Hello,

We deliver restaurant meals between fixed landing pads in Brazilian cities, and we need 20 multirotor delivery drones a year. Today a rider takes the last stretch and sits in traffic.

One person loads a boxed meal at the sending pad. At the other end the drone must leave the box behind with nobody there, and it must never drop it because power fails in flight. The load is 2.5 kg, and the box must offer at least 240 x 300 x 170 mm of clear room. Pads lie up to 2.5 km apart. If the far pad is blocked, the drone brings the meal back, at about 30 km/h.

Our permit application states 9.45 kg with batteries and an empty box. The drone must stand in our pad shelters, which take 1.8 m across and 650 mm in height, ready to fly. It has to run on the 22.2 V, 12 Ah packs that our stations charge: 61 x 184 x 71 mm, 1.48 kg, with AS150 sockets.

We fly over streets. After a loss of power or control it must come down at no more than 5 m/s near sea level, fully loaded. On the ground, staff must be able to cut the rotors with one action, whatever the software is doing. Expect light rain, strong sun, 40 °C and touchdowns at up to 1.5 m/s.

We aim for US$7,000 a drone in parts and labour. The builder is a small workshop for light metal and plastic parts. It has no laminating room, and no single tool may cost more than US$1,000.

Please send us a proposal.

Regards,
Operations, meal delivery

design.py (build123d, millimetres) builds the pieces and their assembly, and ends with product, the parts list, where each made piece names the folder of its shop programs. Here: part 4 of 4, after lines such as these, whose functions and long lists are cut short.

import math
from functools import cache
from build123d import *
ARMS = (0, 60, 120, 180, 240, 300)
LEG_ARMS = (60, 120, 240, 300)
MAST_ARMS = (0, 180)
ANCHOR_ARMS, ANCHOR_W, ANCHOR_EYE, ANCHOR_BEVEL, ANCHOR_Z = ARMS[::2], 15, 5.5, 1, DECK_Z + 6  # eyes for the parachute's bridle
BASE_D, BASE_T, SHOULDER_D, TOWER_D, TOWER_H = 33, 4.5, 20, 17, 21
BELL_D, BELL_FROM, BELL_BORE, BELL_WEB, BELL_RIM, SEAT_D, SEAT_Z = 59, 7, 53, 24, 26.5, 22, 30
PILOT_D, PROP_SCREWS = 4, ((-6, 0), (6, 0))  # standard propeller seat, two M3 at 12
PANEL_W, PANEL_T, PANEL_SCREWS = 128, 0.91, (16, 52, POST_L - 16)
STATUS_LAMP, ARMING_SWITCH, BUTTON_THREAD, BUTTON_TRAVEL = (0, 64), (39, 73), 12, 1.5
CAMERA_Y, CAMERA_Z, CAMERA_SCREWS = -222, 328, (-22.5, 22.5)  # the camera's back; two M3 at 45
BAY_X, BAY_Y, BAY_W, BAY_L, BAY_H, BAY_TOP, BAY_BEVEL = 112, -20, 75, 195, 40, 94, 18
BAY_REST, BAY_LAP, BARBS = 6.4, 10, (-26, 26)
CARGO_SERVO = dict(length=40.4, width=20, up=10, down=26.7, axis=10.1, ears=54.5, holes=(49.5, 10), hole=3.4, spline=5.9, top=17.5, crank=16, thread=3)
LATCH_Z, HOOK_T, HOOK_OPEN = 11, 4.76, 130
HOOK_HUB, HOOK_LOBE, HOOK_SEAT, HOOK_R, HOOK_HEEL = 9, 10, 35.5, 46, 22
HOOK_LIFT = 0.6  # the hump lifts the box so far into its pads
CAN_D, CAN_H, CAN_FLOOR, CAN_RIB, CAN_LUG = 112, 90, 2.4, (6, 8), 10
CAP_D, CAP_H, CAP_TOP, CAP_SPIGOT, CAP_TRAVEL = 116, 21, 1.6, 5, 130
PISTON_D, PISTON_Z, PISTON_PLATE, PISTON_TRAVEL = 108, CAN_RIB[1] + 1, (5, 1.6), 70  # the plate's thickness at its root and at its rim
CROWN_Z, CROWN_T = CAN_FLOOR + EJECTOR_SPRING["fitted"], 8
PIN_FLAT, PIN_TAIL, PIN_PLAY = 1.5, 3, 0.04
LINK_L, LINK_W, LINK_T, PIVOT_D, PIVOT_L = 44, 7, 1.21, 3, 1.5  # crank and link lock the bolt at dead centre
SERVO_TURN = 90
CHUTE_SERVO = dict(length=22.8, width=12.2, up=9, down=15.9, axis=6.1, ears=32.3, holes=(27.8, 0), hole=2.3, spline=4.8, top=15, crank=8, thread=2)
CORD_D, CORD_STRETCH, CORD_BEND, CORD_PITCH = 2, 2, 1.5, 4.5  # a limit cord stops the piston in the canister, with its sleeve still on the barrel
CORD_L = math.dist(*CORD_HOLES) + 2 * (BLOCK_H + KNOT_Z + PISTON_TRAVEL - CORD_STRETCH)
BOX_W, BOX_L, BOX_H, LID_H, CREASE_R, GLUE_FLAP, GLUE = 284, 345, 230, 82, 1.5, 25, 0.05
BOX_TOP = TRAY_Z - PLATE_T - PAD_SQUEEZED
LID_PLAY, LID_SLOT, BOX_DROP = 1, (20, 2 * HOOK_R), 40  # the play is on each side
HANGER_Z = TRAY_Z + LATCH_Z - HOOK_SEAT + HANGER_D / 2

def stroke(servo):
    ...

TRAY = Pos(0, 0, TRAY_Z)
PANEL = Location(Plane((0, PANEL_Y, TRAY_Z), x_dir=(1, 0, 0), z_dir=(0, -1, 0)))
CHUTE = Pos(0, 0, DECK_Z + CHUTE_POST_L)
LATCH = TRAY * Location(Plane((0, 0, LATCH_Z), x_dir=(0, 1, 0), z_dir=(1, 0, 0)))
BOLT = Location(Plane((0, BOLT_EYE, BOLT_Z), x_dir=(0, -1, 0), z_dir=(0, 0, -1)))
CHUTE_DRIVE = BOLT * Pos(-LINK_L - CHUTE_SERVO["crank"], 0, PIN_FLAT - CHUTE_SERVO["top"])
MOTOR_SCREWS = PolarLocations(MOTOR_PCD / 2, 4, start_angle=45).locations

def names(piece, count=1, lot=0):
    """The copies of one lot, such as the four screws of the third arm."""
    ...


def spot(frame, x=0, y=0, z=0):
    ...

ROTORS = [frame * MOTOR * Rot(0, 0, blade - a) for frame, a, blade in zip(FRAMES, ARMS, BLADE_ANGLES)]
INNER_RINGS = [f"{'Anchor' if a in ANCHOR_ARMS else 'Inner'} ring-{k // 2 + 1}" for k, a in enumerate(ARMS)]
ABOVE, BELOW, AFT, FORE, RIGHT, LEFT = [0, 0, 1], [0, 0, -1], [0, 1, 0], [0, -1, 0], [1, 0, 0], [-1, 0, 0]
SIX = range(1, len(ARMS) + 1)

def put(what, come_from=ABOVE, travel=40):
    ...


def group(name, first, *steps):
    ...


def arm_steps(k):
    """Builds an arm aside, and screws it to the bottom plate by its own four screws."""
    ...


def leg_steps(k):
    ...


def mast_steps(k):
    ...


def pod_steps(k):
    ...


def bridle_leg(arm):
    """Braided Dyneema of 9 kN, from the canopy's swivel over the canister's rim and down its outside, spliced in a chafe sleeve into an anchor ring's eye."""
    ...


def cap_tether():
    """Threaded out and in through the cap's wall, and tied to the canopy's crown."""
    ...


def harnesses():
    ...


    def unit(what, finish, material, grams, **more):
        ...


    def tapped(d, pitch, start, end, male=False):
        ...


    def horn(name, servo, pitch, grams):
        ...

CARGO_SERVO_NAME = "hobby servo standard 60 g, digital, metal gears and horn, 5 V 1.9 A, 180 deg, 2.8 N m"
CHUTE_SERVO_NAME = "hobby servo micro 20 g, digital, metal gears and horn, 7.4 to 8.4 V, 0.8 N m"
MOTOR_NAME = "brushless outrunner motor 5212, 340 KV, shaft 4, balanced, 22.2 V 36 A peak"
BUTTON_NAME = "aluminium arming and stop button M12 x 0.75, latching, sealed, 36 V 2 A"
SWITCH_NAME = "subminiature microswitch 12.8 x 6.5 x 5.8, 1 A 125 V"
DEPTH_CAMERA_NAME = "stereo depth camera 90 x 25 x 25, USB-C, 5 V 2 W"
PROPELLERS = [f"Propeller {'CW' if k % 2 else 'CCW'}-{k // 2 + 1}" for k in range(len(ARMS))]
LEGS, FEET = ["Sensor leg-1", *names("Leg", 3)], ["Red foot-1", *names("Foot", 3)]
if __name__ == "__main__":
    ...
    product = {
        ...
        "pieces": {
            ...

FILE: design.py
            "Vent": unit("self-adhesive membrane vent 19 mm on a polyester carrier, for a 12 mm hole", "#6f7fa8 plastic", "PET", 0.2),
            "Floor pad": unit("double-wall corrugated layer pad 274 x 332 x 6.5", "#96583a card", "corrugated board", 62),
            "Web grommet": unit("nylon snap bushing (grommet) for a 30 mm hole, bore 25, thin panel", "black plastic", "nylon", 1.7, flexible=True),
            "Damper": unit("self-adhesive silicone gel damper 10 x 6", "blue plastic", "silicone gel", 0.5),
            "Motor base": unit(MOTOR_NAME, "black anodised", "aluminium and steel", 27, threads=[tapped(3, 0.5, spot(p), spot(p, z=BASE_T)) for p in MOTOR_SCREWS]),
            "Stator": unit(MOTOR_NAME, "copper", "copper on silicon steel", 98),
            "Motor bell": unit(MOTOR_NAME, "black anodised", "aluminium, steel and NdFeB", 80, threads=[tapped(3, 0.5, [x, y, SEAT_Z], [x, y, BELL_WEB]) for x, y in PROP_SCREWS]),
            "Propeller CCW": unit("carbon propeller 18 x 6.1 in, anticlockwise", "#55565a plastic", "carbon fibre", 32),
            "Propeller CW": unit("carbon propeller 18 x 6.1 in, clockwise", "#55565a plastic", "carbon fibre", 32),
            "Speed controller": unit("brushless speed controller 6S 22.2 V 50 A with heat spreader", "black anodised", "aluminium and FR4", 18),
            "Flight controller": unit("flight controller with gyros, accelerometers and barometer, two supplies, 5 V 2.5 W", "#d9641e plastic", "ABS and FR4", 35),
            "Radio receiver": unit("2.4 GHz control receiver, 5 V 0.5 W", "black plastic", "ABS and FR4", 6),
            "Satellite receiver": unit("GNSS receiver with patch aerial and compass, 5 V 0.5 W", "beige plastic", "ceramic and FR4", 16),
            "Computer": unit("single-board computer 85 x 56 with heat sink, 5 V 6 W", "green plastic", "FR4", 48),
            "Modem": unit("LTE modem board 65 x 56 for the computer's header, with U.FL socket and its own inlet, 5 V 5 W", "blue plastic", "FR4", 24),
            "LTE aerial": unit("LTE blade aerial 700 to 2700 MHz with adhesive foot and U.FL tail", "black plastic", "ABS and FR4", 8),
            "Depth camera": unit(DEPTH_CAMERA_NAME, "#dcdcde paint", "aluminium", 71, threads=[tapped(3, 0.5, [x, 0, 0], [x, -6, 0]) for x in CAMERA_SCREWS]),
            "Camera lens": unit(DEPTH_CAMERA_NAME, "black plastic", "plastic", 1),
            "Landing camera": unit("marker-tracking camera module, serial, 5 V 0.7 W", "black plastic", "ABS and FR4", 12),
            "Range finder": unit("laser range finder 40 m, serial, 5 V 0.7 W", "black plastic", "ABS and FR4", 24),
            "Aerial socket": unit("SMA socket with coax tail", "brass", "brass", 3, threads=[tapped(6.35, 0.706, [0, 0, 0], [0, 0, 6], True)]),
            "Aerial": unit("2.4 GHz whip aerial, SMA", "black plastic", "plastic and brass", 7, threads=[tapped(6.35, 0.706, [0, 0, 0], [0, 0, 7])]),
            "Battery": unit("lithium polymer battery pack 6S 22.2 V 12 Ah with protection board, thermistor and AS150 anti-spark sockets", "#27498c plastic", "lithium polymer cells", 1480),
            "Battery strap": unit("hook-and-loop strap 20 x 330", "red plastic", "fabric", 5, flexible=True),
            "Canopy": unit("packed annular parachute canopy 4.9 m2 with lines, shock-absorbing riser, swivel and three-leg bridle", "#e8541c plastic", "fabric", 270),
            "Limit cord": unit(f"braided nylon cord {CORD_D} mm, 0.9 kN at 25 % stretch, {CORD_L:.0f} between its knots", "white plastic", "nylon cord", 1.1, flexible=True),
            "Cargo servo": unit(CARGO_SERVO_NAME, "black plastic", "PA6, glass-filled", 57),
            "Cargo servo horn": horn(CARGO_SERVO_NAME, CARGO_SERVO, 0.5, 3),
            "Parachute servo": unit(CHUTE_SERVO_NAME, "black plastic", "PA6, glass-filled", 19),
            "Parachute servo horn": horn(CHUTE_SERVO_NAME, CHUTE_SERVO, 0.4, 1),
            "Lock switch": unit(SWITCH_NAME, "black plastic", "PBT", 0.5),
            "Switch plunger": unit(SWITCH_NAME, "red plastic", "PBT", 0.01),
            "Arming switch": unit(BUTTON_NAME, "black anodised", "aluminium", 4, threads=[tapped(BUTTON_THREAD, 0.75, [0, 0, 0], [0, 0, -12], True)]),
            "Arming button": unit(BUTTON_NAME, "aluminium", "aluminium", 0.5),
            "Switch nut": unit(BUTTON_NAME, "nickel", "nickel brass", 1.1, threads=[tapped(BUTTON_THREAD, 0.75, [0, 0, 0], [0, 0, 3])]),
            "Status lamp": {"bought": "LED 5", "finish": "#20e060 plastic"},
        },
        "bodies": {
            "airframe": [],
            **{f"rotor {n}": [f"Motor bell-{n}", PROPELLERS[n - 1], f"Propeller plate-{n}", *names("Propeller screw", 2, n - 1)] for n in SIX},
            "cargo hook": ["Cargo servo horn-1", "Drive screw-1", "Cargo hook-1", "Latch bush-1"],
            "switch plunger": ["Switch plunger-1"],
            "arming button": ["Arming button-1"],
            "box": ["Box-1", "Box lid-1", "Hanger-1", *names("Box cleat", 2), "Floor pad-1"],
            "parachute crank": ["Parachute servo horn-1", "Pivot screw-2"],
            "parachute link": ["Link-1"],
            "parachute pin": ["Parachute bolt-1", "Pivot screw-1"],
            "cap": ["Parachute cap-1", "Cap seal-1"],
            "ejector": ["Piston-1", "Sear-1"],
            "canopy": ["Canopy-1"],
        },
        "joins": [
            *[[f"{a}-{n}", f"{b}-{n}", how] for n in SIX for a, b, how in (
                ("Outer ring", "Arm tube", "glue"), ("Arm cuff", "Arm tube", "glue"), ("Arm fairing", "Arm tube", "glue"), ("Motor clamp", "Arm tube", "clamp"), ("Grille", "Pod bottom", "glue"))],
            *[[copy, f"Arm tube-{n}", "glue"] for n, copy in zip(SIX, INNER_RINGS)],
            *[[copy, f"Arm tube-{n}", "press"] for n in SIX for copy in names("Arm grommet", 2, n - 1)],
            ["LTE aerial-1", "Lower body-1", "glue"],
            *[[esc, "Bottom plate-1", "glue"] for esc in names("Speed controller", 6)],  # thermal tape
            *[join for k, a in enumerate(LEG_ARMS) for join in (
                [f"Leg collar-{k + 1}", f"Arm cuff-{ARMS.index(a) + 1}", "clamp"], [f"Leg collar-{k + 1}", LEGS[k], "clamp"], [FEET[k], LEGS[k], "press"])],
            # Receivers, dampers, pads, gaskets, vents and the LTE aerial stick by adhesive tape
            *[join for n, collar, a in zip((1, 2), ("Mast collar-1", "Camera collar-1"), MAST_ARMS) for join in (
                [collar, f"Arm cuff-{ARMS.index(a) + 1}", "clamp"], [collar, f"Mast-{n}", "clamp"], [f"Mast head-{n}", f"Mast-{n}", "glue"], [f"Satellite receiver-{n}", f"Mast head-{n}", "glue"])],
            *[[damper, other, "glue"] for damper in names("Damper", 4) for other in ("Top plate-1", "Flight controller-1")],
            *[[insert, f"Arm cuff-{n}", "press"] for n in SIX for insert in names("Insert", 2, n - 1)],  # melted in by their knurls
            *[[copy, "Tray-1", "glue"] for copy in (*names("Box pad", 4), *names("Battery bar", 2))],
            ["Latch bush-1", "Cargo hook-1", "press"], ["Hook axle-1", "Latch frame-1", "press"],
            *[[copy, "Sear block-1", "press"] for copy in names("Latch bush", 4)[1:]],
            *[[f"Battery strap-{n}", f"Battery-{n}", "tie"] for n in (1, 2)],  # drawn tight under a bridge of its tray and shut by hook and loop
            *[[copy, "Bottom plate-1", "snap"] for copy in (*names("Cable grommet", 2), "Power grommet-1")],
            *[[f"Web grommet-{n}", f"Belly web-{n}", "snap"] for n in (1, 2)],
            ["Right battery cover-1", "Battery tray-1", "snap"], ["Left battery cover-1", "Battery tray-2", "snap"],
            ["Radio receiver-1", "Top plate-1", "glue"], ["Aerial foot-1", "Arm tube-4", "glue"], ["Aerial socket-1", "Aerial foot-1", "glue"],
            ["Aerial gasket-1", "Aerial foot-1", "glue"], ["Panel grommet-1", "Front panel-1", "snap"],
            *[[copy, "Front panel-1", "glue"] for copy in ("Status lamp-1", *names("Vent", 2))],
            ["Dome gasket-1", "Canister-1", "glue"], ["Spring barrel-1", "Canister-1", "glue"], ["Sear-1", "Piston-1", "glue"],
            ["Limit cord-1", "Sear block-1", "tie"], ["Limit cord-1", "Piston-1", "tie"],
            *[[copy, "Box-1", "glue"] for copy in (*names("Box cleat", 2), "Floor pad-1")],
            *[["Box lid-1", cleat, "rests"] for cleat in names("Box cleat", 2)],
        ],
        "joints": [
            *[{"name": f"rotor {n}", "type": "hinge", "on": "airframe", "moves": f"rotor {n}", "at": spot(ROTORS[n - 1], z=TOWER_H / 2), "axis": ABOVE} for n in SIX],
            {"name": "cargo servo", "type": "hinge", "on": "airframe", "moves": "cargo hook", "at": spot(LATCH), "axis": RIGHT, "range": [0, HOOK_OPEN]},
            {"name": "parachute servo", "type": "hinge", "on": "airframe", "moves": "parachute crank", "at": spot(CHUTE * CHUTE_DRIVE, z=CHUTE_SERVO["up"]), "axis": BELOW, "range": [0, SERVO_TURN]},
            {"name": "parachute link", "type": "hinge", "on": "parachute crank", "moves": "parachute link", "at": spot(CHUTE * BOLT, -LINK_L, 0, PIN_FLAT), "axis": BELOW,
             "range": [-SERVO_TURN - math.degrees(math.asin(CHUTE_SERVO["crank"] / LINK_L)), 0]},
            {"name": "parachute pin", "type": "slide", "on": "airframe", "moves": "parachute pin", "at": spot(CHUTE * BOLT, 10), "axis": AFT, "range": [0, stroke(CHUTE_SERVO)]},
            {"name": "lock switch", "type": "slide", "on": "airframe", "moves": "switch plunger", "at": spot(LATCH, -HOOK_LOBE), "axis": AFT, "range": [0, 0.6]},
            {"name": "arming", "type": "slide", "on": "airframe", "moves": "arming button", "at": spot(PANEL, *ARMING_SWITCH, PANEL_T), "axis": AFT, "range": [0, BUTTON_TRAVEL]},
            {"name": "box", "type": "slide", "on": "airframe", "moves": "box", "at": [0, 0, HANGER_Z], "axis": BELOW, "range": [-HOOK_LIFT, BOX_DROP],  # it is set down, and the drone climbs away
             "comes_out": True, "lifted": True, "after": {"cargo servo": HOOK_OPEN}, "holds_by": ["Cargo hook-1", "Hanger-1"]},
            {"name": "cap", "type": "slide", "on": "airframe", "moves": "cap", "at": spot(CHUTE, z=CAN_H), "axis": ABOVE, "range": [0, CAP_TRAVEL],
             "comes_out": True, "holds_by": ["Cap seal-1", "Canister-1"]},
            {"name": "ejector", "type": "slide", "on": "airframe", "moves": "ejector", "at": spot(CHUTE, z=CROWN_Z / 2), "axis": ABOVE, "range": [CAN_RIB[1] - PISTON_Z, PISTON_TRAVEL],
             "after": {"parachute servo": SERVO_TURN, "cap": CAP_TRAVEL}, "holds_by": ["Parachute bolt-1", "Sear-1"]},  # the canopy pushes the cap out in the same stroke
            {"name": "canopy", "type": "slide", "on": "ejector", "moves": "canopy", "at": spot(CHUTE, z=CROWN_Z / 2), "axis": ABOVE, "range": [0, CAP_TRAVEL - PISTON_TRAVEL],
             "comes_out": True, "after": {"parachute servo": SERVO_TURN, "cap": CAP_TRAVEL, "ejector": PISTON_TRAVEL}, "holds_by": "load"},  # it flies on when the piston stops, and the air takes it
        ],
        "stops": [
            {"joint": "ejector", "at": CAN_RIB[1] - PISTON_Z, "between": ["Piston-1", "Canister-1"]},
            {"joint": "canopy", "at": 0, "between": ["Canopy-1", "Piston-1"]},
        ],
        "slings": [["Limit cord-1", "airframe", "ejector"]],
        "loops": [{"between": ["parachute link", "parachute pin"], "at": spot(CHUTE * BOLT, z=PIN_FLAT), "axis": BELOW}],
        "followers": [{"joint": "lock switch", "between": ["Switch plunger-1", "Cargo hook-1"], "toward": 1}],
        "springs": [
            {"copy": "Ejector spring-1", "from": ["airframe", spot(CHUTE, z=CAN_FLOOR)], "to": ["ejector", spot(CHUTE, z=CROWN_Z)]},
        ],
        "drives": [
            *[{"joint": f"rotor {n}", "by": [f"Motor base-{n}", f"Motor bell-{n}"], "rated": 0.5, "peak": 1.0, "speed": 6300 * 6} for n in SIX],  # 0.028 N m an ampere
            {"joint": "cargo servo", "by": ["Cargo servo-1", "Cargo servo horn-1"], "rated": 0.9, "peak": 2.8, "speed": 300},
            {"joint": "parachute servo", "by": ["Parachute servo-1", "Parachute servo horn-1"], "rated": 0.27, "peak": 0.8, "speed": 600},
        ],
        "tools": [{"on": "Latch frame-1", "at": spot(TRAY, z=LATCH_Z), "payload_kg": 2.5}],
        "balances": True,
        "cables": [*map(bridle_leg, ANCHOR_ARMS), cap_tether()],
        "harnesses": harnesses(),
        "order": [
            {"put": ["Bottom plate-1"]},
            put([*names("Cable grommet", 2), "Power grommet-1"]),
            put(names("Belly web", 2), BELOW),
            put(names("Web bolt", 4)),
            put(names("Web nut", 4), BELOW, 20),
            put("Web grommet-1", LEFT),
            put("Web grommet-2", RIGHT),
            put("Lower body-1", ABOVE, 70),
            put(names("Belly post", 4), BELOW),
            put(names("Post screw", 4)),
            group("avionics", "Avionics case-1", put([*names("Computer spacer", 4), *names("Board spacer", 2, 5)], ABOVE, 90), put(["Computer-1", "Regulator board-2"], ABOVE, 90),
                  put(names("Modem spacer", 4), ABOVE, 90), put("Modem-1", ABOVE, 90), put([*names("Computer screw", 4), *names("Board screw", 2, 5)], ABOVE, 90),
                  put([*names("Computer nut", 4), *names("Board nut", 2, 5)], BELOW)),
            put("@avionics", BELOW, 140),
            put(names("Floor bolt", 6)),
            put(names("Floor nut", 4), BELOW, 140),
            *[{"put": [f"Floor nut-{n}"], "path": [[0, 0, -20], [side * 110, 0, 0]]} for n, side in ((5, 1), (6, -1))],
            put("LTE aerial-1", ABOVE, 60),
            put([*names("Board spacer", 4), *names("Speed controller", 6)], ABOVE, 60),
            put("Distribution board-1", ABOVE, 60),
            put(names("Board screw", 4)),
            put(names("Board nut", 4), BELOW),
            *[step for k in range(len(ARMS)) for step in arm_steps(k)],
            group("deck", "Top plate-1", put([*names("Parachute post", 4), *names("Damper", 4), *names("Board spacer", 2, 4), "Radio receiver-1"]), put(names("Parachute post screw", 4), BELOW),
                  put(["Regulator board-1", "Flight controller-1"]), put(names("Board screw", 2, 4)), put(names("Board nut", 2, 4), BELOW)),
            put("@deck", ABOVE, 90),
            put(names("Deck screw", 24)),
            put(names("Shell screw", 12)[1::2], BELOW, 20),
            *[step for k in range(len(LEG_ARMS)) for step in leg_steps(k)],
            *[step for k in range(len(MAST_ARMS)) for step in mast_steps(k)],
            put("Landing camera-1", BELOW),
            put(names("Sensor screw", 2, 1), BELOW),
            put("Aerial foot-1"),
            put("Aerial socket-1"),
            put("Aerial gasket-1"),
            put("Belly skirt-1", BELOW, 70),
            put(names("Skirt screw", 2), FORE),
            group("hook", "Cargo hook-1", put("Latch bush-1", RIGHT)),
            group("latch", "Latch frame-1", put("@hook", AFT, 70), put("Hook axle-1", RIGHT), put(["Lock switch-1", "Switch plunger-1"], FORE), put(names("Switch screw", 2))),
            {"group": "cargo drive", "steps": [{"put": ["Cargo servo-1", "Cargo servo horn-1"]}, put(names("Servo post", 2), LEFT), put(names("Cargo servo screw", 4), RIGHT)]},
            group("tray", "Tray-1", put(names("Battery bar", 2), BELOW), {"put": ["@latch"], "path": [[0, 0, 1], [0, 32, 0], [0, 0, 60]]}, put("@cargo drive"), put(names("Latch screw", 4), BELOW),
                  put("Drive screw-1", RIGHT), put([*names("Board spacer", 4, 1), *names("Board spacer", 2, 6)]), put(["Cutoff board-1", "Regulator board-3"]),
                  put([*names("Board screw", 4, 1), *names("Board screw", 2, 6)], BELOW), put([*names("Board nut", 4, 1), *names("Board nut", 2, 6)]),
                  put(names("Battery tray", 2)), put(names("Bay screw", 8), ABOVE, 50), put(names("Box pad", 4), BELOW)),
            put("@tray", BELOW, 60),
            put([*names("Post screw", 4, 1), *names("Tray bolt", 6)], BELOW),
            *[{"put": [*names("Tray nut", 3, k), *names("Bar screw", 2, k)], "path": [[0, 0, BAY_H + 8], [side * 110, 0, 0]]} for k, side in enumerate((1, -1))],
            group("panel", "Front panel-1", put("Status lamp-1", AFT), put(["Arming switch-1", "Arming button-1"], FORE), put("Switch nut-1", AFT), put(["Panel grommet-1", *names("Vent", 2)], FORE)),
            put("@panel", FORE, 100),
            put(names("Panel screw", 4), FORE),
            group("camera", "Camera bracket-1", put(["Depth camera-1", "Camera lens-1"], FORE), put(names("Camera screw", 2), AFT)),
            put("@camera", BELOW),
            put(names("Floor bolt", 2, 3)),
            put(names("Floor nut", 2, 3), BELOW, 140),
            group("block", "Sear block-1", put("Latch bush-2", FORE), put("Latch bush-3", AFT), put("Latch bush-4", AFT)),
            group("piston", "Piston-1", put("Sear-1", BELOW, 120)),
            group("cap", "Parachute cap-1", put("Cap seal-1", BELOW)),
            group("parachute", "Canister-1", put("@block", BELOW), put(names("Block screw", 2), ABOVE, 110), put("Spring barrel-1", ABOVE, 110), put("Dome gasket-1", ABOVE, 50),
                  put("Parachute board-1", AFT), put(names("Parachute screw", 2, 1), AFT), put("Ejector spring-1", ABOVE, 120), put("@piston", ABOVE, 130),
                  {"put": ["Limit cord-1"], "in_place": "threaded"},  # its ends are held taut over the crown until the bolt is in; then its slack is fed back
                  put("Parachute bolt-1", AFT, 120),
                  {"put": ["Parachute servo-1", "Parachute servo horn-1"], "path": [[0, 0, 25], [0, 10, 0], [0, 0, 80]]}, put(names("Parachute screw", 2)), put("Link-1", BELOW),
                  put(names("Pivot screw", 2), BELOW), put("Canopy-1", ABOVE, 110), put("@cap")),
            put("@parachute", ABOVE, 100),
            put(names("Canister screw", 4), ABOVE, 120),
            put("Rear panel-1", AFT),
            put(names("Panel screw", 4, 1), AFT),
            *[step for k in range(len(ARMS)) for step in pod_steps(k)],
            put("Dome-1", ABOVE, 170),
            put([*names("Shell screw", 12)[::2], "Aerial-1"], ABOVE, 110),
            *[put(names(piece, 2)) for piece in ("Mast head", "Satellite receiver", "Mast lid")],
            put(names("Head screw", 6), BELOW, 20),
            put(PROPELLERS, ABOVE, 20),
            put(names("Propeller plate", 6)),
            put(names("Propeller screw", 12)),
            *[step for n, side, cover in ((1, 1, "Right"), (2, -1, "Left")) for step in (
                {"put": [f"Battery-{n}"], "path": [[0, 0, BAY_H - BAY_REST + 1], [side * 90, 0, 0]]},
                {"put": [f"Battery strap-{n}"], "in_place": "threaded"},
                {"put": [f"{cover} battery cover-1"], "path": [[0, 0, BAY_LAP + 1], [side * 90, 0, 0]]})],
            group("hanger", "Hanger-1", put("Box cleat-1", RIGHT), put("Box cleat-2", LEFT)),
            group("box", "Box-1", put("Floor pad-1", ABOVE, 240), put("@hanger", ABOVE, 60), put("Box lid-1", ABOVE, 100)),
            {"put": ["@box"], "path": [[0, 0, BOX_H - BOX_TOP], [0, 2 * BOX_L, 0]]},  # slid in on the ground from behind while the hook is open, which then lifts it
        ],
        "show": [
            {"move": {f"rotor {n}": (-1) ** (n + 1) * 720 for n in SIX}, "seconds": 1.5, "steady": True},
            *[{"move": {**{f"rotor {n}": (-1) ** (n + 1) * turned_by for n in SIX}, **latch}, "seconds": seconds, "steady": True} for turned_by, latch, seconds in (
                (760, {"cargo servo": 5, "box": -HOOK_LIFT}, 0.1), (800, {"cargo servo": 16}, 0.1), (1080, {"cargo servo": HOOK_OPEN, "box": BOX_TOP - BOX_H}, 0.7), (1260, {"box": BOX_DROP}, 0.4))],
            {"move": {f"rotor {n}": (-1) ** (n + 1) * 2160 for n in SIX}, "seconds": 2, "steady": True},
            {"move": {"parachute servo": SERVO_TURN}, "seconds": 0.4},
            {"move": {"cap": PISTON_TRAVEL, "ejector": PISTON_TRAVEL}, "seconds": 0.4, "steady": True},
            {"move": {"cap": CAP_TRAVEL, "canopy": CAP_TRAVEL - PISTON_TRAVEL}, "seconds": 0.3, "steady": True},
        ],
        "spec": {"grams": 9450, "volts": 22.2,
                 "loads": [{"on": "Motor plate-1", "newtons": 38, "way": ABOVE}, {"on": "Hanger-1", "newtons": 50, "way": BELOW}]},  # full thrust, and the payload at 2 g
    }
